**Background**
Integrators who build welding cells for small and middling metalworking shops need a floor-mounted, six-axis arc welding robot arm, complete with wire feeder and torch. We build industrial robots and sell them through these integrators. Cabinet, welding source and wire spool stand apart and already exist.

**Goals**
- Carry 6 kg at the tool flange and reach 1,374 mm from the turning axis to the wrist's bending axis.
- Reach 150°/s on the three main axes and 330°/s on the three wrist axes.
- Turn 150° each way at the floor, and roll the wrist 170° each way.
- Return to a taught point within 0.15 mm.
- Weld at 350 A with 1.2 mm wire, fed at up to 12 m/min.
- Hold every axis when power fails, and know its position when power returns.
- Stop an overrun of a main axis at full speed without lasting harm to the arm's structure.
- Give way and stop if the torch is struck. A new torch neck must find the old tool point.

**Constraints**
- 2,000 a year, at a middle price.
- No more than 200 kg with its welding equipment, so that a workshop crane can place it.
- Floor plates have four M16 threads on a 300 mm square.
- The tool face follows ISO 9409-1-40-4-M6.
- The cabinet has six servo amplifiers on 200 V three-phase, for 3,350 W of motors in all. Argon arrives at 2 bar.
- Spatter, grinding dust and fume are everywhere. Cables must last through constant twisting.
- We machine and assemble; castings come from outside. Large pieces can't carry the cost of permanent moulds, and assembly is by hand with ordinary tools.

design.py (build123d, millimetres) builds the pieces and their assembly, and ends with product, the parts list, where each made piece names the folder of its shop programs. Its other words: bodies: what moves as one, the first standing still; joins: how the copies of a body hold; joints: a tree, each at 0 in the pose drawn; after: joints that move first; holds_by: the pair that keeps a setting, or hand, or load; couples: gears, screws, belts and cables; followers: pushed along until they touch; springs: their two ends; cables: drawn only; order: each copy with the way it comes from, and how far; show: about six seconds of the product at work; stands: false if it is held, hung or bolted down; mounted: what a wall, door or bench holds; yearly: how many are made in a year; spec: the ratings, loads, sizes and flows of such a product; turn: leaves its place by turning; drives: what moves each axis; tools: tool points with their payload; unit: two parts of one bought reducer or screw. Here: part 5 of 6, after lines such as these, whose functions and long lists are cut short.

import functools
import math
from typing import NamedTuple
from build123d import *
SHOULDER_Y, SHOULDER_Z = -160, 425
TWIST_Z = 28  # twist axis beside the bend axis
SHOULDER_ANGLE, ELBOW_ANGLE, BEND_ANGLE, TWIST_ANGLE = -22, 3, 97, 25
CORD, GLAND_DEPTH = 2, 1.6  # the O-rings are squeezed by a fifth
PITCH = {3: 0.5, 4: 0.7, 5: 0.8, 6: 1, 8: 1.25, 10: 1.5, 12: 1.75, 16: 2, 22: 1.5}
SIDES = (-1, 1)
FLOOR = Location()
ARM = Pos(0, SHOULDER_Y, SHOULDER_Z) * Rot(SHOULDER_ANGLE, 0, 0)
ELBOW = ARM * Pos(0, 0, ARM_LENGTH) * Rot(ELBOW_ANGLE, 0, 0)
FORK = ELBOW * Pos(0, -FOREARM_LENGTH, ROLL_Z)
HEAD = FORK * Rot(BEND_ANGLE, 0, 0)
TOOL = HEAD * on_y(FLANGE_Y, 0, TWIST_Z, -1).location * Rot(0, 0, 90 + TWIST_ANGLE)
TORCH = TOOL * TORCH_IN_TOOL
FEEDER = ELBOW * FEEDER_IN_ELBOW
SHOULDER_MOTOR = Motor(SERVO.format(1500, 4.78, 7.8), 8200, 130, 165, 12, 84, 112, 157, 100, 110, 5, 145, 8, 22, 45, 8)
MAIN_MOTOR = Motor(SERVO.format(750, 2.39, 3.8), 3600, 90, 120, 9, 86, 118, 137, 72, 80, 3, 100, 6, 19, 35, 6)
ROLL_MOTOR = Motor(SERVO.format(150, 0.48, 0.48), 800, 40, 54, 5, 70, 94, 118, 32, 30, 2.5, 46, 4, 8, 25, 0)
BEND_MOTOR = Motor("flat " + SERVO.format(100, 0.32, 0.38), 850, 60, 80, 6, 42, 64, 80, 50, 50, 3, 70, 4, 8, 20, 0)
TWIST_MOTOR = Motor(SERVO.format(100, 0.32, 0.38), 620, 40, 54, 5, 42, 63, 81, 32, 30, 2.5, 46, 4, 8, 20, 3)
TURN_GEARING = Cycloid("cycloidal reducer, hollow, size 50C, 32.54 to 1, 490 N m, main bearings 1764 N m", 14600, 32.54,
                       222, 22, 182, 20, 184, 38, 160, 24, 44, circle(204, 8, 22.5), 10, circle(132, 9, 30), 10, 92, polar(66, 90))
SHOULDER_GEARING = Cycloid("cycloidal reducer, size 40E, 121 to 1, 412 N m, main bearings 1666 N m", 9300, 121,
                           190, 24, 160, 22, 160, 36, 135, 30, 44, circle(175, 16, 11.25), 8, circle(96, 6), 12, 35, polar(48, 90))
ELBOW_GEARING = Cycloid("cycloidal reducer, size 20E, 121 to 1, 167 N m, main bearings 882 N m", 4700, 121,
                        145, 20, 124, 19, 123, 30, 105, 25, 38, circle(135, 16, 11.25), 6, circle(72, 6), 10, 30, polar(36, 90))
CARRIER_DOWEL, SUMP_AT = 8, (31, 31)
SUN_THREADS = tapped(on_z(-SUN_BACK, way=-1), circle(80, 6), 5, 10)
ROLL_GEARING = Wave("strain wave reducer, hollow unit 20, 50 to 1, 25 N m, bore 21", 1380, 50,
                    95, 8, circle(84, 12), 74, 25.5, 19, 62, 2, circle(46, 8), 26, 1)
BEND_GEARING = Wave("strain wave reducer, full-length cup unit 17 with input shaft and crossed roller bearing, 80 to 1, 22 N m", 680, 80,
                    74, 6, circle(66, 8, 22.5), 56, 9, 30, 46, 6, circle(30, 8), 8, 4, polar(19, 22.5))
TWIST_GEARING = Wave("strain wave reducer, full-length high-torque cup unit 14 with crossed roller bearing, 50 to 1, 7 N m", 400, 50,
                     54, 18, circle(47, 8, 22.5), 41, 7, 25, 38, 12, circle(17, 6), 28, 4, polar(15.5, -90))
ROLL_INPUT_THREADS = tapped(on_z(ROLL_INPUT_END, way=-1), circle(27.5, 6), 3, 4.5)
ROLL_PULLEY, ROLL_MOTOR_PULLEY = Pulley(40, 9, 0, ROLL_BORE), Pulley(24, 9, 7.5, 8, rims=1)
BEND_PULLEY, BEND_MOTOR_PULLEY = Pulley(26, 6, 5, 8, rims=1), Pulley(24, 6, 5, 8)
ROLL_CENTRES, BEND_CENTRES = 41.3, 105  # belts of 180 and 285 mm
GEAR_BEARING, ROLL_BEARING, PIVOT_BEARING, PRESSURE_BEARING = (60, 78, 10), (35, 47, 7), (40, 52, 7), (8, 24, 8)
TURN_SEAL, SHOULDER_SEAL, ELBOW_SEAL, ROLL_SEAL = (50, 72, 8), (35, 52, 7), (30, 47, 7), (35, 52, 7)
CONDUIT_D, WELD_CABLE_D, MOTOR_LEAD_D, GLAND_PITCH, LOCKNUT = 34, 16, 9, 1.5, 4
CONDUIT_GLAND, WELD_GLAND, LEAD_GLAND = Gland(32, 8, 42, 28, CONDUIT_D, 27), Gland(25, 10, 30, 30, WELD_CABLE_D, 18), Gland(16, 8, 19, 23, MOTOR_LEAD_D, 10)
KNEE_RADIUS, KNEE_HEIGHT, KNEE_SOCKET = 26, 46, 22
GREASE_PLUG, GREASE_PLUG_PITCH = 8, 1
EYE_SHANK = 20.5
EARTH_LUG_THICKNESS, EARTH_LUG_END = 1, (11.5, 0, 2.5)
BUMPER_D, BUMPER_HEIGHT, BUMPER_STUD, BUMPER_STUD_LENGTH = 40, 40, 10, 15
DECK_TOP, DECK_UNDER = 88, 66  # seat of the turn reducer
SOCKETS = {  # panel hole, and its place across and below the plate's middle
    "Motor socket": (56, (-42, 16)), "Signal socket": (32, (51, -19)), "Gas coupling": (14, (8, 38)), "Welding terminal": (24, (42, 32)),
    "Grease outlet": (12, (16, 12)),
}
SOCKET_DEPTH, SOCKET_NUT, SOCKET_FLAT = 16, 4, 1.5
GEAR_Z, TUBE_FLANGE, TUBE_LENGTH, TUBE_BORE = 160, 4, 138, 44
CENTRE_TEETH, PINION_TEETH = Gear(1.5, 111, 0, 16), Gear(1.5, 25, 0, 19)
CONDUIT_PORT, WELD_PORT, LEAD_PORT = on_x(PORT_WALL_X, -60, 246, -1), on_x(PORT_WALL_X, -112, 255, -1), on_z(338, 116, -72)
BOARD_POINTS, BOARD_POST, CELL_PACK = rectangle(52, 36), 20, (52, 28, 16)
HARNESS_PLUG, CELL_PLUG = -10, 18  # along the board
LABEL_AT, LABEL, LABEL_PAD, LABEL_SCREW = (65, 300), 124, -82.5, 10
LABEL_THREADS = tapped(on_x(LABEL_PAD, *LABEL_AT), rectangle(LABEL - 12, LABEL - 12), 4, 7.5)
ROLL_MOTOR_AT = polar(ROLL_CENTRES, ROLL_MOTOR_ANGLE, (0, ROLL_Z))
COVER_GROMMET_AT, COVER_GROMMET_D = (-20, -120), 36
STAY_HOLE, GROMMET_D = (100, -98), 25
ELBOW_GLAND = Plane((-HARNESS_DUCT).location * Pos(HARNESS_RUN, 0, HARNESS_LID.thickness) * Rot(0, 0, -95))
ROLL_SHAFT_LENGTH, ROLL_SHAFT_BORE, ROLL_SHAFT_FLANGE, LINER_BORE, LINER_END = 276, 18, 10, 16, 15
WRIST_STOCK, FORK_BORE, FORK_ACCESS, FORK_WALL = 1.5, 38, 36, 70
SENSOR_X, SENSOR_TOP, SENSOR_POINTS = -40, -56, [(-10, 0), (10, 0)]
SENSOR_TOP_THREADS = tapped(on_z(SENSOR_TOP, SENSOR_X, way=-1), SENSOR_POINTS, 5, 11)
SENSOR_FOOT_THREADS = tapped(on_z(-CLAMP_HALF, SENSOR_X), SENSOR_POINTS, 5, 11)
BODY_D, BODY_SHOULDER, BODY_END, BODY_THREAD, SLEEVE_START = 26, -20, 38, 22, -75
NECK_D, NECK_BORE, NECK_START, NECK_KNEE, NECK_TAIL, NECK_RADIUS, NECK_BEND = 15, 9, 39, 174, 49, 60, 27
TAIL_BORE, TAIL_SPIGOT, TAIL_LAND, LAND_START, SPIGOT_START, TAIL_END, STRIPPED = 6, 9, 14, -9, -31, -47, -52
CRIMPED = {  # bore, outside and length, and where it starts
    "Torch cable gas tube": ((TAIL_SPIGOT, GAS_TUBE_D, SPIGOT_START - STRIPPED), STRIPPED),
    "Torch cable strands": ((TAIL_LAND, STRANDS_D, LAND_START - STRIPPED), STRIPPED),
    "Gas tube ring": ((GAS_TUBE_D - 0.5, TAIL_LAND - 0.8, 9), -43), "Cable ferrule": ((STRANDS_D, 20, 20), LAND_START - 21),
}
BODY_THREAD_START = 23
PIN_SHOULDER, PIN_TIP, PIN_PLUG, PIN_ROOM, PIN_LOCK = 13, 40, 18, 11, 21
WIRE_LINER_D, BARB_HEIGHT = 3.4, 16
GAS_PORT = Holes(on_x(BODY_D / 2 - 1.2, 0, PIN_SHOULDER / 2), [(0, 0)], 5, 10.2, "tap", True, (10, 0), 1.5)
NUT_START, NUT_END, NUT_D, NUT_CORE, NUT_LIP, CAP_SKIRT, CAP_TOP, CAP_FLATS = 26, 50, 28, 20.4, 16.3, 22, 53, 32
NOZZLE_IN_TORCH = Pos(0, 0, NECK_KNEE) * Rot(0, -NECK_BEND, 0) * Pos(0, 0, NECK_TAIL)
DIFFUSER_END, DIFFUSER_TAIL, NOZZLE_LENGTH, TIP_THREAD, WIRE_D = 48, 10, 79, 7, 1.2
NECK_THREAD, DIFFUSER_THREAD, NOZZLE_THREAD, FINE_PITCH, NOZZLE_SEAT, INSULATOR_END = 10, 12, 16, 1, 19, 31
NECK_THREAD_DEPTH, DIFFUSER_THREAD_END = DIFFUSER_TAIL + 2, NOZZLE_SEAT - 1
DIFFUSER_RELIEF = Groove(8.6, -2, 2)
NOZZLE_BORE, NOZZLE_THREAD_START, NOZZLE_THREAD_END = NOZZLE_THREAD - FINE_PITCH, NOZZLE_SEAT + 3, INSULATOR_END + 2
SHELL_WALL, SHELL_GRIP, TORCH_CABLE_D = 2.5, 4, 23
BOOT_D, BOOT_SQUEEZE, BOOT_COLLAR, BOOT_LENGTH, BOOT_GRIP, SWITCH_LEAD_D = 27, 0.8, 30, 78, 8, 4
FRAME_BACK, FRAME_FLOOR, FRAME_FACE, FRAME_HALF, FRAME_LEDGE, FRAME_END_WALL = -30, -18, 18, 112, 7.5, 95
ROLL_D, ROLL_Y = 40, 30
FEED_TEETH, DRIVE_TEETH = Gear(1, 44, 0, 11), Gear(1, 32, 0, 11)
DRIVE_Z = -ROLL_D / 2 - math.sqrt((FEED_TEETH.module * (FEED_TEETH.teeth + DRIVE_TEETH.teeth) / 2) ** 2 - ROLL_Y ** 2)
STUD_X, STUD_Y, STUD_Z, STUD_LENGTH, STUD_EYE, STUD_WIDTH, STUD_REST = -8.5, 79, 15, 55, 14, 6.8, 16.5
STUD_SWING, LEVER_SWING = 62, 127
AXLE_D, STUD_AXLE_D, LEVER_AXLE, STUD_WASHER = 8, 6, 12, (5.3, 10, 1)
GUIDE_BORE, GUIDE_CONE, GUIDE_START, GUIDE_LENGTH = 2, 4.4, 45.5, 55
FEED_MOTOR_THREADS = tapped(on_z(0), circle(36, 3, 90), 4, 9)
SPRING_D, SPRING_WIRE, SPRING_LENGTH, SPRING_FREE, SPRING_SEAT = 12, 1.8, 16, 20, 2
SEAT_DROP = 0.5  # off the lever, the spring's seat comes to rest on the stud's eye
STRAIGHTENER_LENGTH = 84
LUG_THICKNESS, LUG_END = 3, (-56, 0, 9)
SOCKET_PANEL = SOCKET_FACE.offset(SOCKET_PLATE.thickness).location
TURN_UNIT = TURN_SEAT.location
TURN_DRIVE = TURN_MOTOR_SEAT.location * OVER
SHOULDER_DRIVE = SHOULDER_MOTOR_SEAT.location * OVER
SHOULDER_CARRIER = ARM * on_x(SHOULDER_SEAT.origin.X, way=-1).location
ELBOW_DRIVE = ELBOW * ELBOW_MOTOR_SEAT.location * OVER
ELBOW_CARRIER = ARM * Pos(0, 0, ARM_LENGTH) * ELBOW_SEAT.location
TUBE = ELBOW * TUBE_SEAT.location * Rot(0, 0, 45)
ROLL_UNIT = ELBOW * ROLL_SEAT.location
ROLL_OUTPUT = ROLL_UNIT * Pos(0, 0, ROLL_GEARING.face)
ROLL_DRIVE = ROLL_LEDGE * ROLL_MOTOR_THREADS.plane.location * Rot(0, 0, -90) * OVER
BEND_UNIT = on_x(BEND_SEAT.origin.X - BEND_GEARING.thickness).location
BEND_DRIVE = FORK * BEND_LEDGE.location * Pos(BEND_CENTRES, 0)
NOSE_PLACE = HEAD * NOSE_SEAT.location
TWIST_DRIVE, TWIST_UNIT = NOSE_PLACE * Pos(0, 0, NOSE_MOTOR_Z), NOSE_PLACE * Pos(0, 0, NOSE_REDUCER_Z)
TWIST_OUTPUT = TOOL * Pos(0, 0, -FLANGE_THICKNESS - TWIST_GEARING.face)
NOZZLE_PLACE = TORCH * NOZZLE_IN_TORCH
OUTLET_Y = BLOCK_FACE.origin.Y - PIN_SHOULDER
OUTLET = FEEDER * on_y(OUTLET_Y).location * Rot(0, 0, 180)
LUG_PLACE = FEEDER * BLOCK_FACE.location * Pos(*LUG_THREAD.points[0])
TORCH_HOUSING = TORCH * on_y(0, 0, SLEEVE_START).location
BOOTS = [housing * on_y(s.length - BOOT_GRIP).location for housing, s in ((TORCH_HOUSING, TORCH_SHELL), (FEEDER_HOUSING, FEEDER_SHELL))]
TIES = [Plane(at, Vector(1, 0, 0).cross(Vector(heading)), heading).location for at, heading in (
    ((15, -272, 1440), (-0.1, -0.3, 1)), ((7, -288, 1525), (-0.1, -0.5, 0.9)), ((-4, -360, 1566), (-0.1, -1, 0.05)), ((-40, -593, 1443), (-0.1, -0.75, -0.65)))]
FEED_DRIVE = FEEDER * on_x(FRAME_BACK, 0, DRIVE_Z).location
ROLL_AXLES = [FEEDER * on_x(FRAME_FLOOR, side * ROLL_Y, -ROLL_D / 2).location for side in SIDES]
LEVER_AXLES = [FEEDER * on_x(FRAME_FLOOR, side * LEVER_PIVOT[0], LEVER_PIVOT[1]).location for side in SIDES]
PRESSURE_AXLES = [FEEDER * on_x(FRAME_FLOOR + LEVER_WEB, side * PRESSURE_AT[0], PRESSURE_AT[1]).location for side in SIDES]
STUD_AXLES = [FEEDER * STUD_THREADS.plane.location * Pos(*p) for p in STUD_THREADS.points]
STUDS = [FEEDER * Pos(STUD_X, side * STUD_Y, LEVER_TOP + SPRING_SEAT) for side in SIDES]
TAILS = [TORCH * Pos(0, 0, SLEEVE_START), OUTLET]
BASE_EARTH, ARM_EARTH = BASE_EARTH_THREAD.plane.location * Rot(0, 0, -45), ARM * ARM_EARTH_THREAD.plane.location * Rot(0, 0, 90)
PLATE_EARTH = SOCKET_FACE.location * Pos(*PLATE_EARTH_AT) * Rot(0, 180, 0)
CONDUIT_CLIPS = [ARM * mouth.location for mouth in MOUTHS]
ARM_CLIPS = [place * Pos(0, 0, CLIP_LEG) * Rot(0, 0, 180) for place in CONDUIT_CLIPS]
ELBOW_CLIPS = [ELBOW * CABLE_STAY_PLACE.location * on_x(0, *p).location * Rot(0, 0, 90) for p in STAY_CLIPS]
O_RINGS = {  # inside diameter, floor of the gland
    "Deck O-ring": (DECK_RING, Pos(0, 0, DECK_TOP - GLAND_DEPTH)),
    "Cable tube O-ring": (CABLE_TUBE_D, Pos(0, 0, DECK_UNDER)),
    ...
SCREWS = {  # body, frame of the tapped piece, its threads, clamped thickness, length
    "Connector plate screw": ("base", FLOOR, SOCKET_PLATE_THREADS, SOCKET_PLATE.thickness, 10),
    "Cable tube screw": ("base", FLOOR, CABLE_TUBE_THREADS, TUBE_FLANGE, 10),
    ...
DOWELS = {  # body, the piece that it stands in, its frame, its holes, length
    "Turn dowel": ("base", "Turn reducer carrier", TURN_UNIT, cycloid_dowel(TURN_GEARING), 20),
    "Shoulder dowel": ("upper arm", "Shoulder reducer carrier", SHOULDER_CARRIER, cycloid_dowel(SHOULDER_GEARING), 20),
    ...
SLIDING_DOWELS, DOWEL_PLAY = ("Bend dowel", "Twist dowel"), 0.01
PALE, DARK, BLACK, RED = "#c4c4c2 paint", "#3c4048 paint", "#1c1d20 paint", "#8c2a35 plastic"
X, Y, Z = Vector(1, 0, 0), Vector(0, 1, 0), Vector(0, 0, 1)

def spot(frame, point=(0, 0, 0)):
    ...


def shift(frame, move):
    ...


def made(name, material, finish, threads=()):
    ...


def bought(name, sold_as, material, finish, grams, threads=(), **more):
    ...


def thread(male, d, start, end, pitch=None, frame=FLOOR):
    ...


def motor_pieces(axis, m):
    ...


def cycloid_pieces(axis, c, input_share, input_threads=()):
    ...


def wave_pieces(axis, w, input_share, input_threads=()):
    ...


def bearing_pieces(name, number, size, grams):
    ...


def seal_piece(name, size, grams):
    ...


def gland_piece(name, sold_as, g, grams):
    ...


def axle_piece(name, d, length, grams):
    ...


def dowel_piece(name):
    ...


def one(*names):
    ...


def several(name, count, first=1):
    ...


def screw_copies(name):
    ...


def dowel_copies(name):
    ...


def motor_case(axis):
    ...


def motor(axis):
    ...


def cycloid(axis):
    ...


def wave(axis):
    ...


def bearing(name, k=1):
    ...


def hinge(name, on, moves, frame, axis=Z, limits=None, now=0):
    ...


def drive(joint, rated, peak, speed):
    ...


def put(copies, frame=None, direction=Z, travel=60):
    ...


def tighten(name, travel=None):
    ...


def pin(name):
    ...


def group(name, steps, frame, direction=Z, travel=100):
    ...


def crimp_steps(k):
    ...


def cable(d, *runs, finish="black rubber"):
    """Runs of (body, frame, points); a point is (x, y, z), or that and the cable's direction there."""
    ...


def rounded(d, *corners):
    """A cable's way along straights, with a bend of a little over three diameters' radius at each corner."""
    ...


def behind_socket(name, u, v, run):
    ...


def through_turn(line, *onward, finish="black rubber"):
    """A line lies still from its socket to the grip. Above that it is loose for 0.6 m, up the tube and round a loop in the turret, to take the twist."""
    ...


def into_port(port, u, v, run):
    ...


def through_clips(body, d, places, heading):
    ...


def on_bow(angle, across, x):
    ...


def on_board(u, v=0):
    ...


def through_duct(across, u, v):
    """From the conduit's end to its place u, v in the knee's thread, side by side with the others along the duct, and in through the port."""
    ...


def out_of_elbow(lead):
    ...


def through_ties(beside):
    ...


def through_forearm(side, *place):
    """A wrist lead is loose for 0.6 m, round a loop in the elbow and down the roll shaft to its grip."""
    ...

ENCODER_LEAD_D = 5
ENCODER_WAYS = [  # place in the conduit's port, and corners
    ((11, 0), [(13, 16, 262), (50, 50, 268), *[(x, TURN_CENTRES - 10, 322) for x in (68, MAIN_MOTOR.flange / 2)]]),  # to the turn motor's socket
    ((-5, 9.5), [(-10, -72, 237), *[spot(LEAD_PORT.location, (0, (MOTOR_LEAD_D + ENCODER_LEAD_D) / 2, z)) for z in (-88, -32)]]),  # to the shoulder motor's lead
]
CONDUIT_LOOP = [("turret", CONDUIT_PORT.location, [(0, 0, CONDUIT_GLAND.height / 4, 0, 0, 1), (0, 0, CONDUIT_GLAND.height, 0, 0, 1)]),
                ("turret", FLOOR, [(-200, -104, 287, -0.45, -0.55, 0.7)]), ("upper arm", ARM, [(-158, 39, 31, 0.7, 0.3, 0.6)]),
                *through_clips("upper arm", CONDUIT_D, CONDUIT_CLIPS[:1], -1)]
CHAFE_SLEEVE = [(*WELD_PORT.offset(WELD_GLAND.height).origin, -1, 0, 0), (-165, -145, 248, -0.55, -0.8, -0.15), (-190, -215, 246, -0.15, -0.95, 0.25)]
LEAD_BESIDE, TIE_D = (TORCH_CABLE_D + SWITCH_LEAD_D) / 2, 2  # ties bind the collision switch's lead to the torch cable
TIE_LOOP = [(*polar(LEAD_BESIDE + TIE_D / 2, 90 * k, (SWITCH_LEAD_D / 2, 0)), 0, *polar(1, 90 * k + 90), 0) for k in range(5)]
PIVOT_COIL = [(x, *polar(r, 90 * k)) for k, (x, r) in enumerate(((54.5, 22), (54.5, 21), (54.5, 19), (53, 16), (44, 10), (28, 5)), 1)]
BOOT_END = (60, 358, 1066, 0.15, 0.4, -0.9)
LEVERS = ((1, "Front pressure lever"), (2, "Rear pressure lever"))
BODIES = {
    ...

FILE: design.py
    "upper arm": one("Upper arm", "Shoulder reducer carrier", "Elbow reducer carrier", "Warning plate", "Lower hub O-ring", "Upper hub O-ring")
    + ["Stop buffer-1", "Elbow stop pin-1", "Earth lug-2"] + several("Grease plug", 2) + several("Conduit clip", 2) + several("Cable clip", 2)
    + several("Lower hub washer", 6) + several("Upper hub washer", 6) + several("Warning plate screw", 4),
    "elbow": one("Elbow housing", "Elbow reducer case", "Elbow seal", "Elbow cover", "Cover grommet", "Lead stay", "Cable stay", "Roll reducer housing",
                 "Roll belt", "Roll motor plate", "Forearm tube", "Roll bearing outer ring", "Roll seal", "Harness duct", "Harness lid", "Feeder bracket",
                 "Feeder frame", "Feed motor", "Power block", "Power pin", "Hose barb", "Elbow case O-ring", "Feeder guard", "Gas valve", "Centre guide",
                 "Wire straightener", "Cable lug", "Lug washer", "Feeder housing front", "Feeder housing back", "Lead grommet", "Gland locknut")
    + motor_case("Elbow") + motor_case("Roll") + ["Grease nipple-3", "Conduit knee-1"] + several("Housing screw", 2, 3) + several("Cable clip", 2, 3)
    + several("Post washer", 8) + [f"{name}-2" for name in (*CRIMPED, "Cable boot")]
    + [c for name in ("Stay spacer", "Stay clip screw", "Stay clip nut", "Roll axle", "Lever pivot", "Stud axle", "Stud washer", "Stud spacer", "Wire guide")
       for c in several(name, 2)],
    "elbow rotor": one("Elbow motor rotor", "Elbow reducer input gear"),
    "roll input": one("Roll reducer wave generator", "Roll pulley"),
    "roll rotor": one("Roll motor rotor", "Roll drive pulley", "Pulley set screw"),
    "forearm": one("Wrist fork", "Roll reducer output", "Roll shaft", "Cable liner", "Roll bearing inner ring", "Roll flange", "Bend reducer housing",
                   "Bend motor plate", "Bend belt", "Wrist pivot", "Pivot bush", "Pivot bearing inner ring", "Fork plug", "Shaft liner", "Wrist lead grip")
    + motor_case("Bend") + several("Wrist cover", 2),
    "bend input": ["Bend reducer wave generator-1", "Bend pulley-1", "Pulley set screw-3"],
    "bend rotor": ["Bend motor rotor-1", "Bend drive pulley-1", "Pulley set screw-2"],
    "wrist": one("Wrist head", "Bend reducer output", "Pivot bearing outer ring", "Head plug", "Wrist nose", "Twist reducer housing") + motor_case("Twist"),
    "twist rotor": one("Twist motor rotor", "Twist reducer wave generator"),
    "tool": one("Tool flange", "Twist reducer output", "Flange pin", "Torch adapter", "Torch bracket", "Shock sensor", "Torch clamp", "Clamp cap", "Torch body",
                "Torch sleeve", "Torch neck", "Neck jacket", "Neck collar", "Neck O-ring", "Neck nut", "Nut cap", "Gas diffuser", "Nozzle insulator",
                "Contact tip", "Gas nozzle", "Torch housing front", "Torch housing back", "Cable boot", *CRIMPED) + several("Housing screw", 2),
    "feed shaft": one("Feed motor shaft", "Feed pinion", "Pinion set screw"),
    **{f"feed roll {k}": [f"Feed roll-{k}", f"Roll bush-{k}"] for k in (1, 2)},
    **{f"pressure lever {k}": [f"{lever}-1", f"Axle spacer-{k}", f"Axle spacer-{k + 2}", f"Lever axle-{k}", f"Pressure bearing inner ring-{k}"]
       for k, lever in LEVERS},
    **{f"pressure stud {k}": [f"Pressure stud-{k}", f"Pressure spring-{k}"] for k in (1, 2)},
    **{f"spring seat {k}": [f"Spring seat-{k}"] for k in (1, 2)},
    **{f"pressure knob {k}": [f"Pressure knob-{k}"] for k in (1, 2)},
    **{f"pressure roll {k}": [f"Pressure bearing outer ring-{k}"] for k in (1, 2)},
}

# Dowels, bearings and seals are pressed on the bench, with the anvil under the piece that takes them, so that no joint carries the force
TURRET_STEPS = [
    put("Turret"), put("Turn seal", FLOOR, -Z, 90), put("Turn case O-ring", FLOOR, -Z),
    *group("turn gearing", [put(cycloid("Turn")), pin("Turn dowel"), put("Centre gear", FLOOR), tighten("Centre gear screw"),
                            put(bearing("Gear"), FLOOR)], FLOOR, -Z),
    tighten("Turn case screw"), tighten("Turn stop screw"),
]
BATTERY_STEPS = [
    put("Battery cover"), put("Back-up cells", FLOOR, -X), put(several("Board post", 4), FLOOR, -X), tighten("Post screw"),
    put("Battery board", FLOOR, -X), tighten("Board screw"),
]
ELBOW_STEPS = [
    put("Elbow housing"), pin("Tube dowel"), put("Elbow seal", ELBOW, -X, 80), put("Elbow case O-ring", ELBOW, -X),
    *group("elbow gearing", [put(cycloid("Elbow")), pin("Elbow dowel")], ELBOW, -X, 90), tighten("Elbow case screw"),
    put(motor("Elbow"), ELBOW, X, 140), tighten("Elbow motor screw", 160), tighten("Elbow gear screw"),
    put("Grease nipple-3", ELBOW, -Y, 30), put("Harness duct", ELBOW, -X),
    *group("lid", [put("Harness lid"), put("Conduit knee-1", ELBOW, -X), put("Gland locknut", ELBOW, X)], ELBOW, -X),
    tighten("Harness duct screw"), tighten("Harness lid screw"), put(several("Stay spacer", 2), ELBOW, -X),
    *group("stay", [put("Cable stay"), put(several("Cable clip", 2, 3), ELBOW, -Y), put(several("Stay clip screw", 2), ELBOW, -Y),
                    put(several("Stay clip nut", 2), ELBOW, Y)], ELBOW, -X),
    tighten("Cable stay screw"),
]
NOSE_STEPS = [
    put("Wrist nose"), put(one("Twist reducer housing", "Twist reducer output"), NOSE_PLACE), tighten("Twist case screw"),
    *group("twist drive", [put(motor("Twist")), put("Twist reducer wave generator", NOSE_PLACE), tighten("Generator screw")], NOSE_PLACE, -Z),
    tighten("Twist motor screw", 120), pin("Twist dowel"), *group("flange", [put("Tool flange"), put("Flange pin", TOOL)], TOOL, Z, 60),
    tighten("Tool flange screw"),
]
HEAD_STEPS = [
    put("Wrist head"), put(bearing("Pivot"), HEAD, X), pin("Nose dowel"), *group("nose", NOSE_STEPS, NOSE_PLACE, Z, 120), tighten("Nose screw", 80),
    put("Head plug", HEAD, X),
]
WRIST_STEPS = [
    *group("fork", [put("Wrist fork"), pin("Fork dowel"), put("Roll flange", FORK, Y), tighten("Fork screw"), put("Wrist lead grip", FORK, Y)], TUBE),
    tighten("Roll flange screw", 280),
    {"put": one("Fork plug"), "path": [shift(FORK, 30 * Y), shift(FORK, 90 * X)]},
    *group("head", HEAD_STEPS, FORK, -Y, 130),
    *group("bend gearing", [put(wave("Bend")), pin("Bend dowel"), put("Bend pulley", FORK, -X), put("Pulley set screw-3", FORK, Y, 40)], FORK, -X),
    tighten("Bend case screw"), tighten("Head screw", 80),
    *group("pivot", [put("Wrist pivot"), put("Pivot bush", FORK, -X)], FORK, X), tighten("Pivot screw"),
    *group("bend drive", [put("Bend motor plate"), put(motor("Bend"), FORK, X), tighten("Bend motor screw", 100),
                          put("Bend drive pulley", FORK, -X), put("Pulley set screw-2", FORK, Y, 20)], FORK, -X, 110),
    put("Bend belt", FORK, -X), tighten("Bend plate screw"),
    put("Wrist cover-1", FORK, -X), tighten("Left cover screw"), put("Wrist cover-2", FORK, X), tighten("Right cover screw"),
]
FEEDER_STEPS = [
    put("Feeder frame"), put("Wire guide-1", FEEDER, -Y, 90), put("Wire guide-2", FEEDER, Y, 90),
    put(several("Roll axle", 2) + several("Lever pivot", 2), FEEDER, X), put(several("Post washer", 4), FEEDER, -X), tighten("Post foot screw"),
    put(one("Feed motor", "Feed motor shaft"), FEEDER, -X), tighten("Feed motor screw"), put("Feed pinion", FEEDER, X), put("Pinion set screw", FEEDER, Z, 90),
    put("Centre guide", FEEDER, X), tighten("Centre guide screw"),
    *[put(several(name, 2), FEEDER, X) for name in ("Stud washer", "Stud spacer")],
    *[step for k, lever in LEVERS for step in (
        *group(f"roll {k}", [put(f"Feed roll-{k}"), put(f"Roll bush-{k}", FEEDER, X)], FEEDER, X), put(f"Post washer-{k + 4}", FEEDER, X),
        *group(f"lever {k}", [put(lever), put(f"Axle spacer-{k + 2}", FEEDER, X), put(bearing("Pressure", k), FEEDER, X), put(f"Axle spacer-{k}", FEEDER, X),
                              put(f"Lever axle-{k}", FEEDER, X), put(f"Pressure stud-{k}", FEEDER, -Z, 70)], FEEDER, X),
        put(f"Post washer-{k + 6}", FEEDER, X), put(f"Stud axle-{k}", FEEDER, X))],
    tighten("Roll screw"), tighten("Lever screw"),
    *[put(several(name, 2), FEEDER) for name in ("Spring seat", "Pressure spring", "Pressure knob")],
    put("Feeder guard", FEEDER, X), tighten("Guard screw"), put("Wire straightener", FEEDER, Y),
    put("Power block", FEEDER, -Y), tighten("Power block screw"), put("Cable lug", FEEDER, -Y), put("Lug washer", FEEDER, -Y), tighten("Lug screw"),
    *group("torch plug", [put("Power pin"), put("Hose barb", FEEDER, -X), *crimp_steps(2), put("Feeder housing back", FEEDER, -X),
                          put("Feeder housing front", FEEDER, X), put(several("Housing screw", 2, 3), FEEDER, X)], FEEDER, -Y),
    tighten("Pin lock screw"),
]
NECK_STEPS = [
    put("Torch neck"), put("Neck nut", TORCH, -Z), *group("collar", [put("Neck collar"), pin("Neck dowel")], TORCH, -Z), put("Neck O-ring", TORCH, -Z),
    *[{"put": one(name), "along": "Torch neck-1"} for name in ("Nut cap", "Neck jacket")],
    put("Gas diffuser", NOZZLE_PLACE), put("Nozzle insulator", NOZZLE_PLACE), put("Contact tip", NOZZLE_PLACE), put("Gas nozzle", NOZZLE_PLACE, Z, 80),
]
TORCH_STEPS = [
    put("Torch body-1"), put("Torch sleeve", TORCH, Z, 130), *group("neck", NECK_STEPS, TORCH), *crimp_steps(1),
    put("Torch housing back", TORCH_HOUSING, -Z), put("Torch housing front", TORCH_HOUSING), put(several("Housing screw", 2), TORCH_HOUSING),
]

product = {
    "name": "Six-axis arc welding robot arm",
    "yearly": 2000,
    "pieces": {
        **made("Base", "ductile iron", DARK), **made("Turret", "cast iron", DARK),
        **made("Upper arm", "aluminium A356", PALE), **made("Elbow housing", "aluminium A356", PALE), **made("Forearm tube", "aluminium A356", PALE),
        **made("Wrist fork", "aluminium A356", PALE), **made("Wrist head", "aluminium A356", PALE),
        **made("Motor hood", "aluminium A380", DARK), **made("Elbow cover", "aluminium A380", PALE), **made("Wrist cover", "aluminium A380", PALE),
        **made("Turn stop pin", "structural steel S355", "blackened steel"), **made("Stop buffer", "TPU", "black rubber"), **made("Turn buffer", "TPU", "black rubber"),
        **made("Elbow stop pin", "structural steel S355", "blackened steel"),
        **made("Harness duct", "aluminium A380", PALE), **made("Harness lid", "mild steel S235", PALE),
        **made("Connector plate", "mild steel S235", DARK), **made("Side cover", "mild steel S235", DARK), **made("Battery cover", "mild steel S235", DARK),
        **made("Battery board", "FR4", "green"), **made("Warning plate", "aluminium 5052-H32", "#dedbd0 paint"),
        **made("Lead stay", "mild steel S235", DARK), **made("Cable stay", "mild steel S235", "#8b8d90 paint"),
        **made("Roll motor plate", "mild steel S235", "zinc steel"), **made("Bend motor plate", "mild steel S235", "zinc steel"),
        **made("Cable tube", "steel C45", "blackened steel"), **made("Roll shaft", "steel C45", "blackened steel"),
        **made("Centre gear", "case-hardening steel 16MnCr5", "bright steel"), **made("Turn pinion", "case-hardening steel 16MnCr5", "bright steel"),
        **made("Cable liner", "acetal (POM)", "white plastic"), **made("Roll flange", "aluminium 6061-T6", PALE),
        **made("Wrist pivot", "steel C45", "blackened steel"), **made("Wrist nose", "aluminium 6061-T6", PALE),
        **made("Tool flange", "steel C45", "blackened steel"),
        **made("Torch adapter", "aluminium 6061-T6", "aluminium"), **made("Torch bracket", "aluminium 6061-T6", DARK),
        **made("Torch clamp", "aluminium 6061-T6", DARK), **made("Clamp cap", "aluminium 6061-T6", DARK),
        **made("Torch body", "brass C360", "brass", threads=thread(True, BODY_THREAD, BODY_THREAD_START, BODY_END)),
        **made("Power pin", "brass C360", "brass"), **made("Power block", "brass C360", BLACK), **made("Centre guide", "brass C360", "brass"),
        **made("Neck nut", "brass C360", "brass", threads=thread(False, BODY_THREAD, NUT_START, BODY_END)),
        **made("Torch sleeve", "phenolic laminate", "black plastic"), **made("Nut cap", "phenolic laminate", "black plastic"),
        **made("Neck collar", "brass C360", "brass"),
        **made("Torch neck", "copper", "copper", threads=thread(False, NECK_THREAD, 0, -NECK_THREAD_DEPTH, FINE_PITCH, NOZZLE_IN_TORCH)),
        **made("Gas diffuser", "brass C360", "brass", threads=thread(True, DIFFUSER_THREAD, 0, DIFFUSER_THREAD_END, FINE_PITCH)
               + thread(True, NECK_THREAD, -DIFFUSER_TAIL, DIFFUSER_RELIEF.z, FINE_PITCH)),
        **made("Gas nozzle", "copper", "nickel", threads=thread(False, NOZZLE_THREAD, NOZZLE_THREAD_START, NOZZLE_THREAD_END, FINE_PITCH)),
        **made("Torch housing front", "PA6-GF30 V0", RED), **made("Torch housing back", "PA6-GF30 V0", RED),
        **made("Feeder housing front", "PA6-GF30 V0", RED), **made("Feeder housing back", "PA6-GF30 V0", RED),
        **made("Spring seat", "free-cutting steel 11SMnPb30", "zinc steel"), **made("Feeder bracket", "mild steel S235", BLACK),
        **made("Feeder frame", "phenolic laminate", "black plastic"), **made("Feeder guard", "aluminium 5052-H32", PALE),
        **made("Feed roll", "case-hardening steel 16MnCr5", "bright steel"), **made("Feed pinion", "phenolic laminate", "brown plastic"),
        **made("Front pressure lever", "aluminium 6061-T6", "aluminium"), **made("Rear pressure lever", "aluminium 6061-T6", "aluminium"),
        **made("Pressure spring", "spring steel", "blackened steel"), **made("Pressure knob", "acetal (POM)", "black plastic"),
        **made("Roll axle", "steel C45", "ground steel"), **made("Lever pivot", "steel C45", "blackened steel"),

        **motor_pieces("Turn", MAIN_MOTOR), **motor_pieces("Shoulder", SHOULDER_MOTOR), **motor_pieces("Elbow", MAIN_MOTOR),
        **motor_pieces("Roll", ROLL_MOTOR), **motor_pieces("Bend", BEND_MOTOR), **motor_pieces("Twist", TWIST_MOTOR),
        **cycloid_pieces("Turn", TURN_GEARING, 0.11, SUN_THREADS.threads()), **cycloid_pieces("Shoulder", SHOULDER_GEARING, 0.04),
        **cycloid_pieces("Elbow", ELBOW_GEARING, 0.04),
        **wave_pieces("Roll", ROLL_GEARING, 0.06, ROLL_INPUT_THREADS.threads()), **wave_pieces("Bend", BEND_GEARING, 0.02),
        **wave_pieces("Twist", TWIST_GEARING, 0.12),
        **bearing_pieces("Gear", 6812, GEAR_BEARING, 105), **bearing_pieces("Roll", 6807, ROLL_BEARING, 28),
        **bearing_pieces("Pivot", 6808, PIVOT_BEARING, 32), **bearing_pieces("Pressure", 628, PRESSURE_BEARING, 17),
        **seal_piece("Turn", TURN_SEAL, 34), **seal_piece("Shoulder", SHOULDER_SEAL, 18), **seal_piece("Elbow", ELBOW_SEAL, 15),
        **seal_piece("Roll", ROLL_SEAL, 18),
        **bought("Roll pulley", "timing pulley HTD 3M, 40 teeth, 9 mm belt, bore 21, flange fitting with centring collar 34 H7", "aluminium", "aluminium", 27),
        **bought("Roll drive pulley", "timing pulley HTD 3M, 24 teeth, 9 mm belt, bore 8, one rim", "aluminium", "aluminium", 14,
                 ROLL_MOTOR_PULLEY.set_screw.threads()),
        **bought("Bend drive pulley", "timing pulley HTD 3M, 24 teeth, 6 mm belt, bore 8", "aluminium", "aluminium", 11, BEND_MOTOR_PULLEY.set_screw.threads()),
        **bought("Bend pulley", "timing pulley HTD 3M, 26 teeth, 6 mm belt, bore 8, one rim", "aluminium", "aluminium", 12, BEND_PULLEY.set_screw.threads()),
        **bought("Roll belt", "timing belt HTD 3M, 9 wide, endless, 180 long", "rubber", "black rubber", 4, flexible=True),
        **bought("Bend belt", "timing belt HTD 3M, 6 wide, endless, 285 long", "rubber", "black rubber", 4, flexible=True),
        **{k: v for name, sold_as in (("Motor socket", "keyed round panel socket, shell 36, 48 poles, 250 V, 13 A lasting and 30 A peak"),
                                      ("Signal socket", "keyed round panel socket, 32 poles, shielded"),
                                      ("Grease outlet", "bulkhead fitting with plug, 6 mm hose"),
                                      ("Gas coupling", "bulkhead gas coupling, 8 mm hose"), ("Welding terminal", "insulated welding panel socket 400 A"))
           for k, v in (bought(name, f"{sold_as}, shank with two flats", "brass", "nickel", 3 * SOCKETS[name][0],
                               thread(True, SOCKETS[name][0], 0, -SOCKET_DEPTH, 1))
                        | bought(f"{name} nut", f"panel nut M{SOCKETS[name][0]} x 1", "brass", "nickel", 0.4 * SOCKETS[name][0],
                                 thread(False, SOCKETS[name][0], 0, SOCKET_NUT, 1))).items()},
        **bought("Pinion washer", "large washer 6.4 x 26 x 2", "steel", "zinc steel", 8),
        **bought("Board post", "hexagon standoff M3 x 20, tapped through", "brass", "nickel", 3, thread(False, 3, 0, BOARD_POST)),
        **bought("Back-up cells", "primary lithium cell pack 3.6 V for encoder back-up, with fuse, keyed plug and adhesive pad", "plastic", "blue plastic", 40),
        **bought("Lifting eye", "eye bolt DIN580 M12, 340 kg, steel C15E, zinc-plated", "forged steel C15E", "grey steel", 163,
                 thread(True, 12, -EYE_SHANK, 0)),
        **bought("Grease nipple", "grease nipple DIN71412 A M6", "steel", "zinc steel", 3, thread(True, 6, -5, 0)),

        **bought("Grease plug", "taper screw plug DIN906 M8 x 1, hexagon socket 4", "steel", "zinc steel", 2.5,
                 thread(True, GREASE_PLUG, -GREASE_PLUG, 0, GREASE_PLUG_PITCH)),
        **gland_piece("Conduit gland", "straight fitting M32 x 1.5 for corrugated conduit of 34 mm, with locking ring", CONDUIT_GLAND, 20),
        **gland_piece("Conduit knee", "90 degree fitting M32 x 1.5 for corrugated conduit of 34 mm, with locking ring", CONDUIT_GLAND, 46),
        **gland_piece("Welding cable gland", "strain relief gland M25 x 1.5 for a cable of 16 mm", WELD_GLAND, 18),
        **gland_piece("Lead gland", "strain relief gland M16 x 1.5 for a cable of 9 mm", LEAD_GLAND, 6),
        **bought("Gland locknut", "gland locknut M32 x 1.5", "brass", "nickel", 11, thread(False, CONDUIT_GLAND.thread, 0, LOCKNUT, GLAND_PITCH)),
        **bought("Conduit clip", f"rubber-lined steel loop clamp for {CONDUIT_D} mm, band 15, long leg, M6", "steel", "zinc steel", 24),
        **bought("Cable clip", f"rubber-lined steel loop clamp for {WELD_CABLE_D} mm, band 15, long leg, M6", "steel", "zinc steel", 14),
        **bought("Harness grip", f"slit clamping insert for seven cables, hole {TUBE_BORE}", "rubber NBR", "black rubber", 24),
        **bought("Wrist lead grip", f"slit clamping insert for two cables, hole {LINER_BORE}", "rubber NBR", "black rubber", 2.5),
        **bought("Shaft liner", "PTFE tube 16 x 18, cut to 261", "PTFE", "white plastic", 30),
        **bought("Shoulder bumper", "stop buffer 40 x 40, polyurethane 95 Shore A on a steel plate with stud M10 x 15", "polyurethane", "black rubber", 90,
                 thread(True, BUMPER_STUD, -BUMPER_STUD_LENGTH, 0)),
        **bought("Torch cable gas tube", "gas tube 9 x 12 of the coaxial torch cable, bared end", "plastic", "white plastic", 1.2),
        **bought("Torch cable strands", "60 mm2 strands of the coaxial torch cable, bared end", "copper", "copper", 23),
        **bought("Gas tube ring", "hose crimp ring for a 12 mm tube, 9 wide", "brass", "brass", 2.5),
        **bought("Cable ferrule", "crimp ferrule 16.5 x 20 x 20 for coaxial torch cable", "copper", "copper", 18),
        **bought("Cable boot", f"bend protection boot with collar for a cable of {TORCH_CABLE_D} mm", "rubber NBR", "black rubber", 16),
        **bought("Lead grommet", f"cable grommet with lip, hole {GROMMET_D}, wall 4, cable {MOTOR_LEAD_D}", "rubber NBR", "black rubber", 8),
        **{k: v for name, (d, _) in O_RINGS.items() for k, v in bought(name, f"O-ring {d} x {CORD}, NBR 70", "rubber NBR", "black rubber", 0.0125 * d).items()},
        **bought("Tube bush", "cable protection bush, hole 44", "PA6", "black plastic", 5),
        **bought("Pivot bush", "cable protection bush, hole 32", "PA6", "black plastic", 3),
        **bought("Earth lug", "toothed ring terminal M5 for 2.5 mm2", "copper", "tin", 1.3),
        **bought("Hose barb", "hose barb M5 with sealing ring, for 4 mm bore", "brass", "brass", 3, thread(True, 5, -5, 0)),
        **bought("Cover grommet", f"slit grommet for five cables, hole {COVER_GROMMET_D}", "rubber NBR", "black rubber", 14),
        **bought("Head plug", "hole plug 22", "LDPE", "#c4c4c2 plastic", 3),
        **bought("Fork plug", f"rubber blanking plug, hole {FORK_ACCESS}", "rubber NBR", "#c4c4c2 rubber", 17),
        **bought("Stay spacer", "spacer sleeve 5.3 x 10 x 5", "steel", "zinc steel", 2),
        **bought("Shock sensor", "sprung torch holder with collision switch, 24 V", "aluminium", "grey steel", 180,
                 SENSOR_TOP_THREADS.threads() + SENSOR_FOOT_THREADS.threads()),
        **bought("Contact tip", "welding contact tip M6 for 1.2 mm wire", "copper", "copper", 12, thread(True, 6, -TIP_THREAD, 0)),
        **bought("Nozzle insulator", "nozzle insulator for 350 A torches, glass-bonded mica with brass threads M12 x 1 and M16 x 1, 500 C", "ceramic",
                 "black ceramic", 16, thread(False, DIFFUSER_THREAD, 0, DIFFUSER_THREAD_END, FINE_PITCH)
                 + thread(True, NOZZLE_THREAD, NOZZLE_SEAT + 1.5, INSULATOR_END, FINE_PITCH)),
        **bought("Neck jacket", "silicone-coated glass-fibre sleeving 15 x 1.5, 260 C", "silicone", "black rubber", 20, flexible=True),
        **bought("Feed motor", "flat DC gear motor 24 V 65 W, suppressed, with encoder, 3.5 N m, 160 rpm", "steel", BLACK, 1050, FEED_MOTOR_THREADS.threads()),
        **bought("Feed motor shaft", "flat DC gear motor 24 V 65 W, suppressed, with encoder, 3.5 N m, 160 rpm", "steel", "bright steel", 45),
        **bought("Roll bush", "sintered bronze bush 10 x 14 x 25", "sintered bronze", "bronze", 13),
        **bought("Post washer", "large washer ISO7093 6.4 x 18 x 1.6", "steel", "zinc steel", 2.8),
        **axle_piece("Lever axle", AXLE_D, LEVER_AXLE, 12), **axle_piece("Stud axle", STUD_AXLE_D, LEVER_AXLE, 6),
        **bought("Pressure stud", f"swing bolt DIN444 LB M6 x {STUD_LENGTH}", "steel", "zinc steel", 16, thread(True, 6, 20, STUD_LENGTH)),
        **bought("Axle spacer", "shim ring DIN988 8 x 12 x 2", "steel", "bright steel", 1),
        **bought("Stud spacer", "spacer sleeve 6.1 x 10 x 5", "steel", "zinc steel", 2),
        **bought("Wire guide", f"wire guide tube 5 x {GUIDE_BORE} x {GUIDE_LENGTH}, coned inlet", "brass", "brass", 8),
        **bought("Gas valve", "solenoid gas valve 24 V 5 W", "brass", BLACK, 220),
        **bought("Wire straightener", "three-roll wire straightener with M12 spigot", "aluminium", BLACK, 260, thread(True, 12, -11, 0)),
        **bought("Cable lug", "tubular cable lug 60 mm2, hole M8", "copper", "black rubber", 95),
        "Pulley set screw": {"bought": "ISO4026 M3x4"}, "Pinion set screw": {"bought": "ISO4026 M4x6"}, "Flange pin": {"bought": "ISO2338 6x12"},
        "Hub set screw": {"bought": "ISO4026 M4x6"}, "Lower hub washer": {"bought": "ISO7089 M12"}, "Upper hub washer": {"bought": "ISO7089 M10"},
        "Lug washer": {"bought": "ISO7089 M8"}, "Housing screw": {"bought": "TAPPING 2.9x13"}, "Stud washer": {"bought": "ISO7089 M5"},
        "Plate earth screw": {"bought": "ISO4762 M5x12"}, "Plate earth nut": {"bought": "ISO4032 M5"},
        "Stay clip screw": {"bought": "ISO4762 M6x10", "finish": "blackened steel"}, "Stay clip nut": {"bought": "ISO4035 M6"},
        "Warning plate screw": {"bought": f"ISO10642 M{LABEL_THREADS.d}x{LABEL_SCREW}", "finish": "blackened steel"},  # set with medium thread locker
        **{name: dowel_piece(name)[name] for name in DOWELS},
        **{name: {"bought": f"ISO4762 M{holes.d}x{length}", "finish": "blackened steel"} for name, (_, _, holes, _, length) in SCREWS.items()},
    },
    "bodies": {body: copies + [c for name, entry in SCREWS.items() if entry[0] == body for c in screw_copies(name)]
               + [c for name, entry in DOWELS.items() if entry[0] == body for c in dowel_copies(name)] for body, copies in BODIES.items()},
    "joins": [
        *[[a, b, "press"] for a, b in (
            one("Turn seal", "Turret"), one("Shoulder seal", "Turret"), one("Elbow seal", "Elbow housing"), one("Roll seal", "Forearm tube"),
            one("Gear bearing inner ring", "Centre gear"), one("Roll bearing outer ring", "Forearm tube"), one("Pivot bearing outer ring", "Wrist head"),
            one("Tube bush", "Cable tube"), ("Tube bush-2", "Cable tube-1"), one("Pivot bush", "Wrist pivot"), one("Fork plug", "Wrist fork"),
            one("Cable liner", "Roll shaft"), one("Head plug", "Wrist head"), one("Flange pin", "Tool flange"),
            one("Cover grommet", "Elbow cover"), one("Lead grommet", "Lead stay"), one("Harness grip", "Cable tube"), one("Wrist lead grip", "Roll flange"),
            one("Turn stop pin", "Base"), one("Turn buffer", "Turn stop pin"), one("Elbow stop pin", "Upper arm"), one("Stop buffer", "Elbow stop pin"),
            *[(copy, "Feeder frame-1") for copy in several("Roll axle", 2) + several("Lever pivot", 2)],
            one("Torch sleeve", "Torch body"), one("Nut cap", "Neck nut"),
            *[(copy, f"{host}-1") for name, (_, host, *_) in DOWELS.items() if name not in SLIDING_DOWELS for copy in dowel_copies(name)],
            *[(f"Roll bush-{k}", f"Feed roll-{k}") for k in (1, 2)], *[(f"Wire guide-{k}", "Feeder frame-1") for k in (1, 2)])],
        *[[a, b, "crimp"] for k, host in enumerate(one("Torch body", "Power pin"), 1)
          for ring, core in (("Gas tube ring", "Torch cable gas tube"), ("Cable ferrule", "Torch cable strands"))
          for a, b in ((f"{ring}-{k}", f"{core}-{k}"), (f"{core}-{k}", host))],
        *[[f"Cable boot-{k}", f"{end} housing {half}-1", "clamp"] for k, end in enumerate(("Torch", "Feeder"), 1) for half in ("front", "back")],
        ["Neck collar-1", "Torch neck-1", "braze"],  # with silver filler, under gas
        ["Back-up cells-1", "Battery cover-1", "glue"],  # an adhesive pad that peels off at a change of cells
    ],
    "joints": [
        # The six ranges are the controller's, which also keeps links from meeting. Buffers stand beyond both ends on turn, shoulder and elbow.
        hinge("turn", "base", "turret", TURN_UNIT, -Z, (-170, 170)),
        hinge("shoulder", "turret", "upper arm", SHOULDER_CARRIER, -Z, (-90, 155), SHOULDER_ANGLE),
        hinge("elbow", "upper arm", "elbow", ELBOW_CARRIER, -Z, (-180, 85), ELBOW_ANGLE),
        hinge("roll", "elbow", "forearm", ROLL_OUTPUT, -Z, (-190, 190)),
        hinge("bend", "forearm", "wrist", FORK, X, (-100, 140), BEND_ANGLE),
        hinge("twist", "wrist", "tool", TWIST_OUTPUT * Pos(0, 0, TWIST_GEARING.face), Z, (-400, 400), TWIST_ANGLE),
        hinge("turn gear", "turret", "turn gear", Pos(0, 0, GEAR_Z)), hinge("turn rotor", "turret", "turn rotor", TURN_DRIVE, -Z),
        hinge("shoulder rotor", "turret", "shoulder rotor", SHOULDER_DRIVE, -Z), hinge("elbow rotor", "elbow", "elbow rotor", ELBOW_DRIVE, -Z),
        hinge("roll input", "elbow", "roll input", ROLL_UNIT, -Z), hinge("roll rotor", "elbow", "roll rotor", ROLL_DRIVE, -Z),
        hinge("bend input", "forearm", "bend input", FORK * BEND_UNIT), hinge("bend rotor", "forearm", "bend rotor", BEND_DRIVE, -Z),
        hinge("twist rotor", "wrist", "twist rotor", TWIST_DRIVE), hinge("wire feed", "elbow", "feed shaft", FEED_DRIVE),
        *[hinge(f"feed roll {k}", "elbow", f"feed roll {k}", place) for k, place in enumerate(ROLL_AXLES, 1)],
        *[hinge(f"pressure stud {k}", "elbow", f"pressure stud {k}", place, -SIDES[k - 1] * Z, (0, STUD_SWING))
          | {"holds_by": [f"Spring seat-{k}", f"{lever}-1"]} for (k, lever), place in zip(LEVERS, STUD_AXLES)],
        *[hinge(f"spring seat {k}", f"pressure stud {k}", f"spring seat {k}", place, Z, (-SEAT_DROP, 2)) | {"type": "slide"} for k, place in enumerate(STUDS, 1)],
        *[hinge(f"pressure lever {k}", "elbow", f"pressure lever {k}", place, SIDES[k - 1] * Z, (0, LEVER_SWING))
          | {"after": {f"pressure stud {k}": STUD_SWING}, "holds_by": "hand"} for k, place in enumerate(LEVER_AXLES, 1)],
        *[hinge(f"pressure roll {k}", f"pressure lever {k}", f"pressure roll {k}", place) for k, place in enumerate(PRESSURE_AXLES, 1)],
        # A knob's range is that of its setting; turned further, it screws off its stud
        *[hinge(f"pressure knob {k}", f"pressure stud {k}", f"pressure knob {k}", place, Z, (-720, 1440))
          | {"type": "screw", "pitch": PITCH[6], "holds_by": [f"Pressure spring-{k}", f"Pressure knob-{k}"]} for k, place in enumerate(STUDS, 1)],
    ],
    "springs": [{"copy": f"Pressure spring-{k}", "from": [f"spring seat {k}", spot(place)], "to": [f"pressure knob {k}", spot(place, (0, 0, SPRING_LENGTH))]}
                for k, place in enumerate(STUDS, 1)],
    "followers": [{"joint": f"spring seat {k}", "between": [f"Spring seat-{k}", f"{lever}-1"], "toward": -1} for k, lever in LEVERS],
    "couples": [
        {"follows": "turn gear", "drive": "turn", "ratio": TURN_GEARING.ratio, "between": one("Turn reducer input gear", "Turn reducer carrier"), "unit": True},
        {"follows": "turn rotor", "drive": "turn gear", "ratio": -CENTRE_TEETH.teeth / PINION_TEETH.teeth, "between": one("Turn pinion", "Centre gear")},
        {"follows": "shoulder rotor", "drive": "shoulder", "ratio": SHOULDER_GEARING.ratio,
         "between": one("Shoulder reducer input gear", "Shoulder reducer carrier"), "unit": True},
        {"follows": "elbow rotor", "drive": "elbow", "ratio": -ELBOW_GEARING.ratio, "between": one("Elbow reducer input gear", "Elbow reducer carrier"),
         "unit": True},
        {"follows": "roll input", "drive": "roll", "ratio": -ROLL_GEARING.ratio, "between": one("Roll reducer wave generator", "Roll reducer output"),
         "unit": True},
        {"follows": "roll rotor", "drive": "roll input", "between": one("Roll drive pulley", "Roll pulley"), "belt": "Roll belt-1"},
        {"follows": "bend input", "drive": "bend", "ratio": -BEND_GEARING.ratio, "between": one("Bend reducer wave generator", "Bend reducer output"),
         "unit": True},
        {"follows": "bend rotor", "drive": "bend input", "between": one("Bend drive pulley", "Bend pulley"), "belt": "Bend belt-1"},
        {"follows": "twist rotor", "drive": "twist", "ratio": -TWIST_GEARING.ratio, "between": one("Twist reducer wave generator", "Twist reducer output"),
         "unit": True},
        *[{"follows": f"feed roll {k}", "drive": "wire feed", "ratio": -DRIVE_TEETH.teeth / FEED_TEETH.teeth,
           "between": [f"Feed roll-{k}", "Feed pinion-1"]} for k in (1, 2)],
        *[{"follows": f"pressure roll {k}", "drive": f"feed roll {k}", "between": [f"Pressure bearing outer ring-{k}", f"Feed roll-{k}"],
           "friction": True} for k in (1, 2)],
    ],
    "drives": [
        drive("turn", 276, 820, 170), drive("shoulder", 412, 1029, 190), drive("elbow", 167, 412, 190),
        drive("roll", 25, 56, 370), drive("bend", 22, 43, 375), drive("twist", 7, 23, 600),
        {"joint": "wire feed", "by": one("Feed motor", "Feed motor shaft"), "rated": 3.5, "peak": 7, "speed": 960, "brake": False},
    ],
    "tools": [{"on": "Tool flange-1", "at": spot(TOOL), "payload_kg": 6}],
    # Rails, all from the separate cabinet, whose stop buttons open the contactors of the servo supply and drop the brakes:
    #   servo, 200 V three-phase from six amplifiers, motor socket: peak 12 A (turn, elbow), 28 A (shoulder), 4 A (each wrist axis)
    #   brakes, 24 V 3 A from the brake relays, and feeder and gas valve, 24 V 4 A from the feeder driver: motor socket
    #   encoders, 5 V 1 A from the amplifiers, and the collision switch, 24 V safety input: signal socket
    #   encoder back-up, 3.6 V 1 mA from the cells through the battery board
    #   welding, 350 A from the welding source: welding terminal, 60 mm2 cable, power block, torch cable
    #   earth, from the motor socket to a screw on connector plate, base and upper arm, and through each motor's flange to the other links
    # Each motor has one lead with its phases, earth, brake pair and encoder pairs. The leads run on through the conduit, with plugs in
    # turret and elbow; they are drawn as ending at its two ends
    # The encoder pairs of turn and shoulder (5 V, data, back-up) branch from the turret's plug, where signal cable and battery lead meet
    "cables": [
        through_turn("arm"),  # what runs on to the elbow: 1.5 mm2 for its motor, else 0.5
        through_turn("turn motor"),  # 1.5 mm2
        through_turn("shoulder motor", ("turret", FLOOR, [(124, -66, 395, 0.35, 0.05, 1), (138, -95, SHOULDER_Z, 0, -1, 0)])),  # 2.5 mm2
        through_turn("signal"), through_turn("gas", finish="blue plastic"),
        *[cable(ENCODER_LEAD_D, ("turret", FLOOR, rounded(ENCODER_LEAD_D, *into_port(CONDUIT_PORT, *place, 15)[::-1], *corners))) for place, corners in ENCODER_WAYS],
        cable(WELD_CABLE_D + 2, ("turret", FLOOR, CHAFE_SLEEVE), finish="grey plastic"),  # sleeve on the welding cable
        through_turn("welding", ("turret", FLOOR, [*CHAFE_SLEEVE, (-190, -258, 292, 0.1, -0.25, 1), (-182, -246, 348, 0.15, 0.6, 0.8)]),
                     ("upper arm", ARM, [(-144, 10, 21, 0.35, 0.6, 0.7)]), *through_clips("upper arm", WELD_CABLE_D, ARM_CLIPS, 1),
                     ("upper arm", ARM, [(-129, 18, 517, 0.05, -0.1, 1)]), ("elbow", ELBOW, [(-170, -56, 33, -0.1, -1, 0.15)]),
                     *through_clips("elbow", WELD_CABLE_D, ELBOW_CLIPS[::-1], -1), ("elbow", ELBOW, [(-116, -171, 200, 0, 0, 1)]),
                     ("elbow", LUG_PLACE, [(*LUG_END, 1, 0, 0)])),
        cable(3, ("base", FLOOR, [*behind_socket("Motor socket", 0, -8, 10), (-30, 130, 54), (-10, 76, 52)]),
              ("base", BASE_EARTH, [(*EARTH_LUG_END, -1, 0, 0)]), finish="green plastic"),  # earth of the base
        cable(3, ("base", FLOOR, rounded(3, *behind_socket("Motor socket", -14, -13, 20), (-67, 182, 102), spot(PLATE_EARTH, (23, 0, EARTH_LUG_END[2])),
                                         spot(PLATE_EARTH, EARTH_LUG_END))), finish="green plastic"),  # earth of the connector plate
        cable(6, ("base", FLOOR, rounded(6, *behind_socket("Grease outlet", 0, 0, 30), (38, 110, 54), (36, 70, 29), (*SUMP_AT, 29),
                                         (*SUMP_AT, DECK_UNDER - BARB_HEIGHT))), finish="white plastic"),  # grease hose
        through_turn("earth", *CONDUIT_LOOP[1:], ("upper arm", ARM, [on_bow(0, 26, -125), on_bow(10, 2, -112)]),
                     ("upper arm", ARM_EARTH, [(*EARTH_LUG_END, -1, 0, 0)]), finish="green plastic"),  # earth of the arm, which branches from the conduit in it
        cable(CONDUIT_D, *CONDUIT_LOOP, *through_clips("upper arm", CONDUIT_D, CONDUIT_CLIPS[1:], -1),
              ("upper arm", ARM, [(-155, 24, 536, -0.45, -0.7, 0.55)]), ("elbow", ELBOW, [(-140, -162, 48, 0.35, -0.75, 0.6)]),
              ("elbow", ELBOW * ELBOW_GLAND.location, [(KNEE_RADIUS + x, 0, KNEE_HEIGHT, -1, 0, 0) for x in (KNEE_SOCKET, 1)])),
        cable(4, ("turret", FLOOR, [*into_port(CONDUIT_PORT, -1, -10, 15)[::-1], (10, -50, 256), (70, -20, 232), (110, 90, 236),
                                    on_board(HARNESS_PLUG)])),  # battery board
        *[cable(1.5, ("turret", FLOOR, [(176, 156, 241 - v, 0, 1, 0), (164, 162, 241 - v), (154, 156, 241 - v), on_board(CELL_PLUG, v)]),
                finish=f"{colour} plastic")
          for v, colour in ((1, "red"), (-1, "black"))],  # cells
        cable(MOTOR_LEAD_D, ("elbow", ELBOW, [*through_duct(2, 8, 1), (-14, 5, 116), out_of_elbow("elbow motor"), (40, 100, 105), (100, 40, 98, 0, -1, 0),
                                              *rounded(MOTOR_LEAD_D, (100, 8, 98), (100, -22, 98), (124, -22, 26), (122, 75, 77), (118, 75, 0),
                                                       (118, 45, 0))])),  # elbow motor
        cable(6, ("elbow", ELBOW, [*through_duct(22, -4.5, 9), (10, -10, 156), (ROLL_MOTOR_AT[0], 28, ROLL_MOTOR_AT[1] + 20, 0, 0, -1)])),  # roll motor
        cable(6, *through_forearm(-1, 16, 3, 9.5), ("forearm", FORK, [(16, 157, -4), (35, BEND_CENTRES + 30, -4, 0.5, -1, 0)])),  # bend motor
        cable(6, *through_forearm(1, -16, 5.5, -8.5), ("forearm", FORK, [(10, 160, 6), (34, 148, 14), (53, 120, 12, 0, -1, 0), *PIVOT_COIL]),
              ("wrist", HEAD, [(16, -22, 10), (21, -58, 28), (23.5, -76, 29), (TWIST_MOTOR.flange / 2 + 2, -94, TWIST_Z, -0.2, -1, 0)])),  # twist motor
        cable(6, ("elbow", ELBOW, [*through_duct(-22, -2, -10), (-24, 5, 128), out_of_elbow("feed motor"), (-30, 95, 175), (-36, 50, 228)]),
              ("elbow", FEEDER, [(-60, 38, DRIVE_Z, 0, -1, 0)])),  # feed motor
        cable(8, ("elbow", ELBOW, [*through_duct(-8, -0.5, -2.5), (-27, 5, 119), out_of_elbow("gas"), (-45, 110, 200), (-45, 40, 285), (-35, -70, 302)]),
              ("elbow", FEEDER, [(-49, -74, -18, 0, 0, -1)])),  # gas hose
        cable(3, ("elbow", ELBOW, [*through_duct(8, -8, 2), (-14, 5, 127), out_of_elbow("valve"), (-52, 98, 200), (-66, 30, 280), (-66, -90, 280)]),
              ("elbow", FEEDER, [(-78, -90, -31, 0, 0, -1)])),  # gas valve
        cable(6, ("elbow", FEEDER, [(-49, -93, -18, 0, 0, 1), (-70, -120, 28), (-90, -170, 30), (-66, -176, 16), (-50, -144, 3)]),
              ("elbow", OUTLET * GAS_PORT.plane.location, [(0, 0, BARB_HEIGHT, 0, 0, -1)])),  # gas to the power pin
        cable(TORCH_CABLE_D, ("elbow", TAILS[1], [(0, 0, STRIPPED, 0, 0, -1)]), ("elbow", BOOTS[1], [(0, 0, BOOT_LENGTH, 0, 0, 1)]), *through_ties(0),
              ("tool", FLOOR, [(-62, -672, 1354)]), ("tool", BOOTS[0], [(0, 0, BOOT_LENGTH, 0, 0, -1)]), ("tool", TAILS[0], [(0, 0, STRIPPED, 0, 0, 1)])),
        *[cable(TIE_D, ("elbow", tie, TIE_LOOP), finish="white plastic") for tie in TIES],
        cable(SWITCH_LEAD_D,
              ("elbow", ELBOW, [*through_duct(11, -1, 4), (-20, 5, 121), out_of_elbow("switch"), (-20, 125, 220), (-20, 50, 320), (-15, -160, 325)]),
              ("elbow", FLOOR, [(-12, -215, 1368)]), *through_ties(LEAD_BESIDE), ("tool", FLOOR, [(-54, -655, 1338)]),
              ("tool", TORCH, [(-32, 0, -170), (-42, 40, -80), (SENSOR_X, 18, -50, 0, -1, 0)])),  # collision switch
        cable(WIRE_D, ("elbow", FEEDER, [(0, FRAME_HALF + STRAIGHTENER_LENGTH, 0), (0, ROLL_Y, -0.3), (0, -ROLL_Y, -0.3), (0, OUTLET_Y + PIN_TIP, 0)]),
              finish="copper"),  # welding wire
        # The wire runs on in one liner to the contact tip; only the liner's two ends outside the torch cable are drawn
        cable(WIRE_LINER_D, ("elbow", OUTLET, [(0, 0, PIN_TIP), (0, 0, STRIPPED)]), finish="bright steel"),
        cable(WIRE_LINER_D, ("tool", TORCH, [(0, 0, SLEEVE_START + STRIPPED), (0, 0, NECK_KNEE - 15, 0, 0, 1)]),
              ("tool", NOZZLE_PLACE, [(0, 0, 15 - NECK_TAIL, 0, 0, 1), (0, 0, DIFFUSER_END - TIP_THREAD)]), finish="bright steel"),
        cable(30, ("elbow", FEEDER, [(0, FRAME_HALF + STRAIGHTENER_LENGTH, 0, 0, 1, 0)]), ("elbow", FLOOR, [BOOT_END])),  # boot of the wire conduit
        cable(10, ("elbow", FLOOR, [BOOT_END, (80, 435, 935), (110, 584, 716),
                                    (140, 717, 534)])),  # wire conduit, cut off short of the spool on its own stand
    ],
    # The harness is threaded and the reducers are greased before the covers go on; these steps are left out
    "order": [
        put("Base"), put("Turn stop pin", FLOOR, Z, 90), put("Turn buffer", FLOOR), put("Hose barb-2", FLOOR, -Z, 90),
        put("Earth lug-1", BASE_EARTH, Z, 90), tighten("Base earth screw", 90), put("Deck O-ring", FLOOR, Z, 90),
        *group("sockets", [put("Connector plate"), put(one(*SOCKETS), SOCKET_PANEL), put(one(*(f"{name} nut" for name in SOCKETS)), SOCKET_PANEL, -Z),
                           put("Plate earth screw", SOCKET_PANEL), put("Earth lug-3", PLATE_EARTH), put("Plate earth nut", PLATE_EARTH)], SOCKET_PANEL),
        tighten("Connector plate screw"),
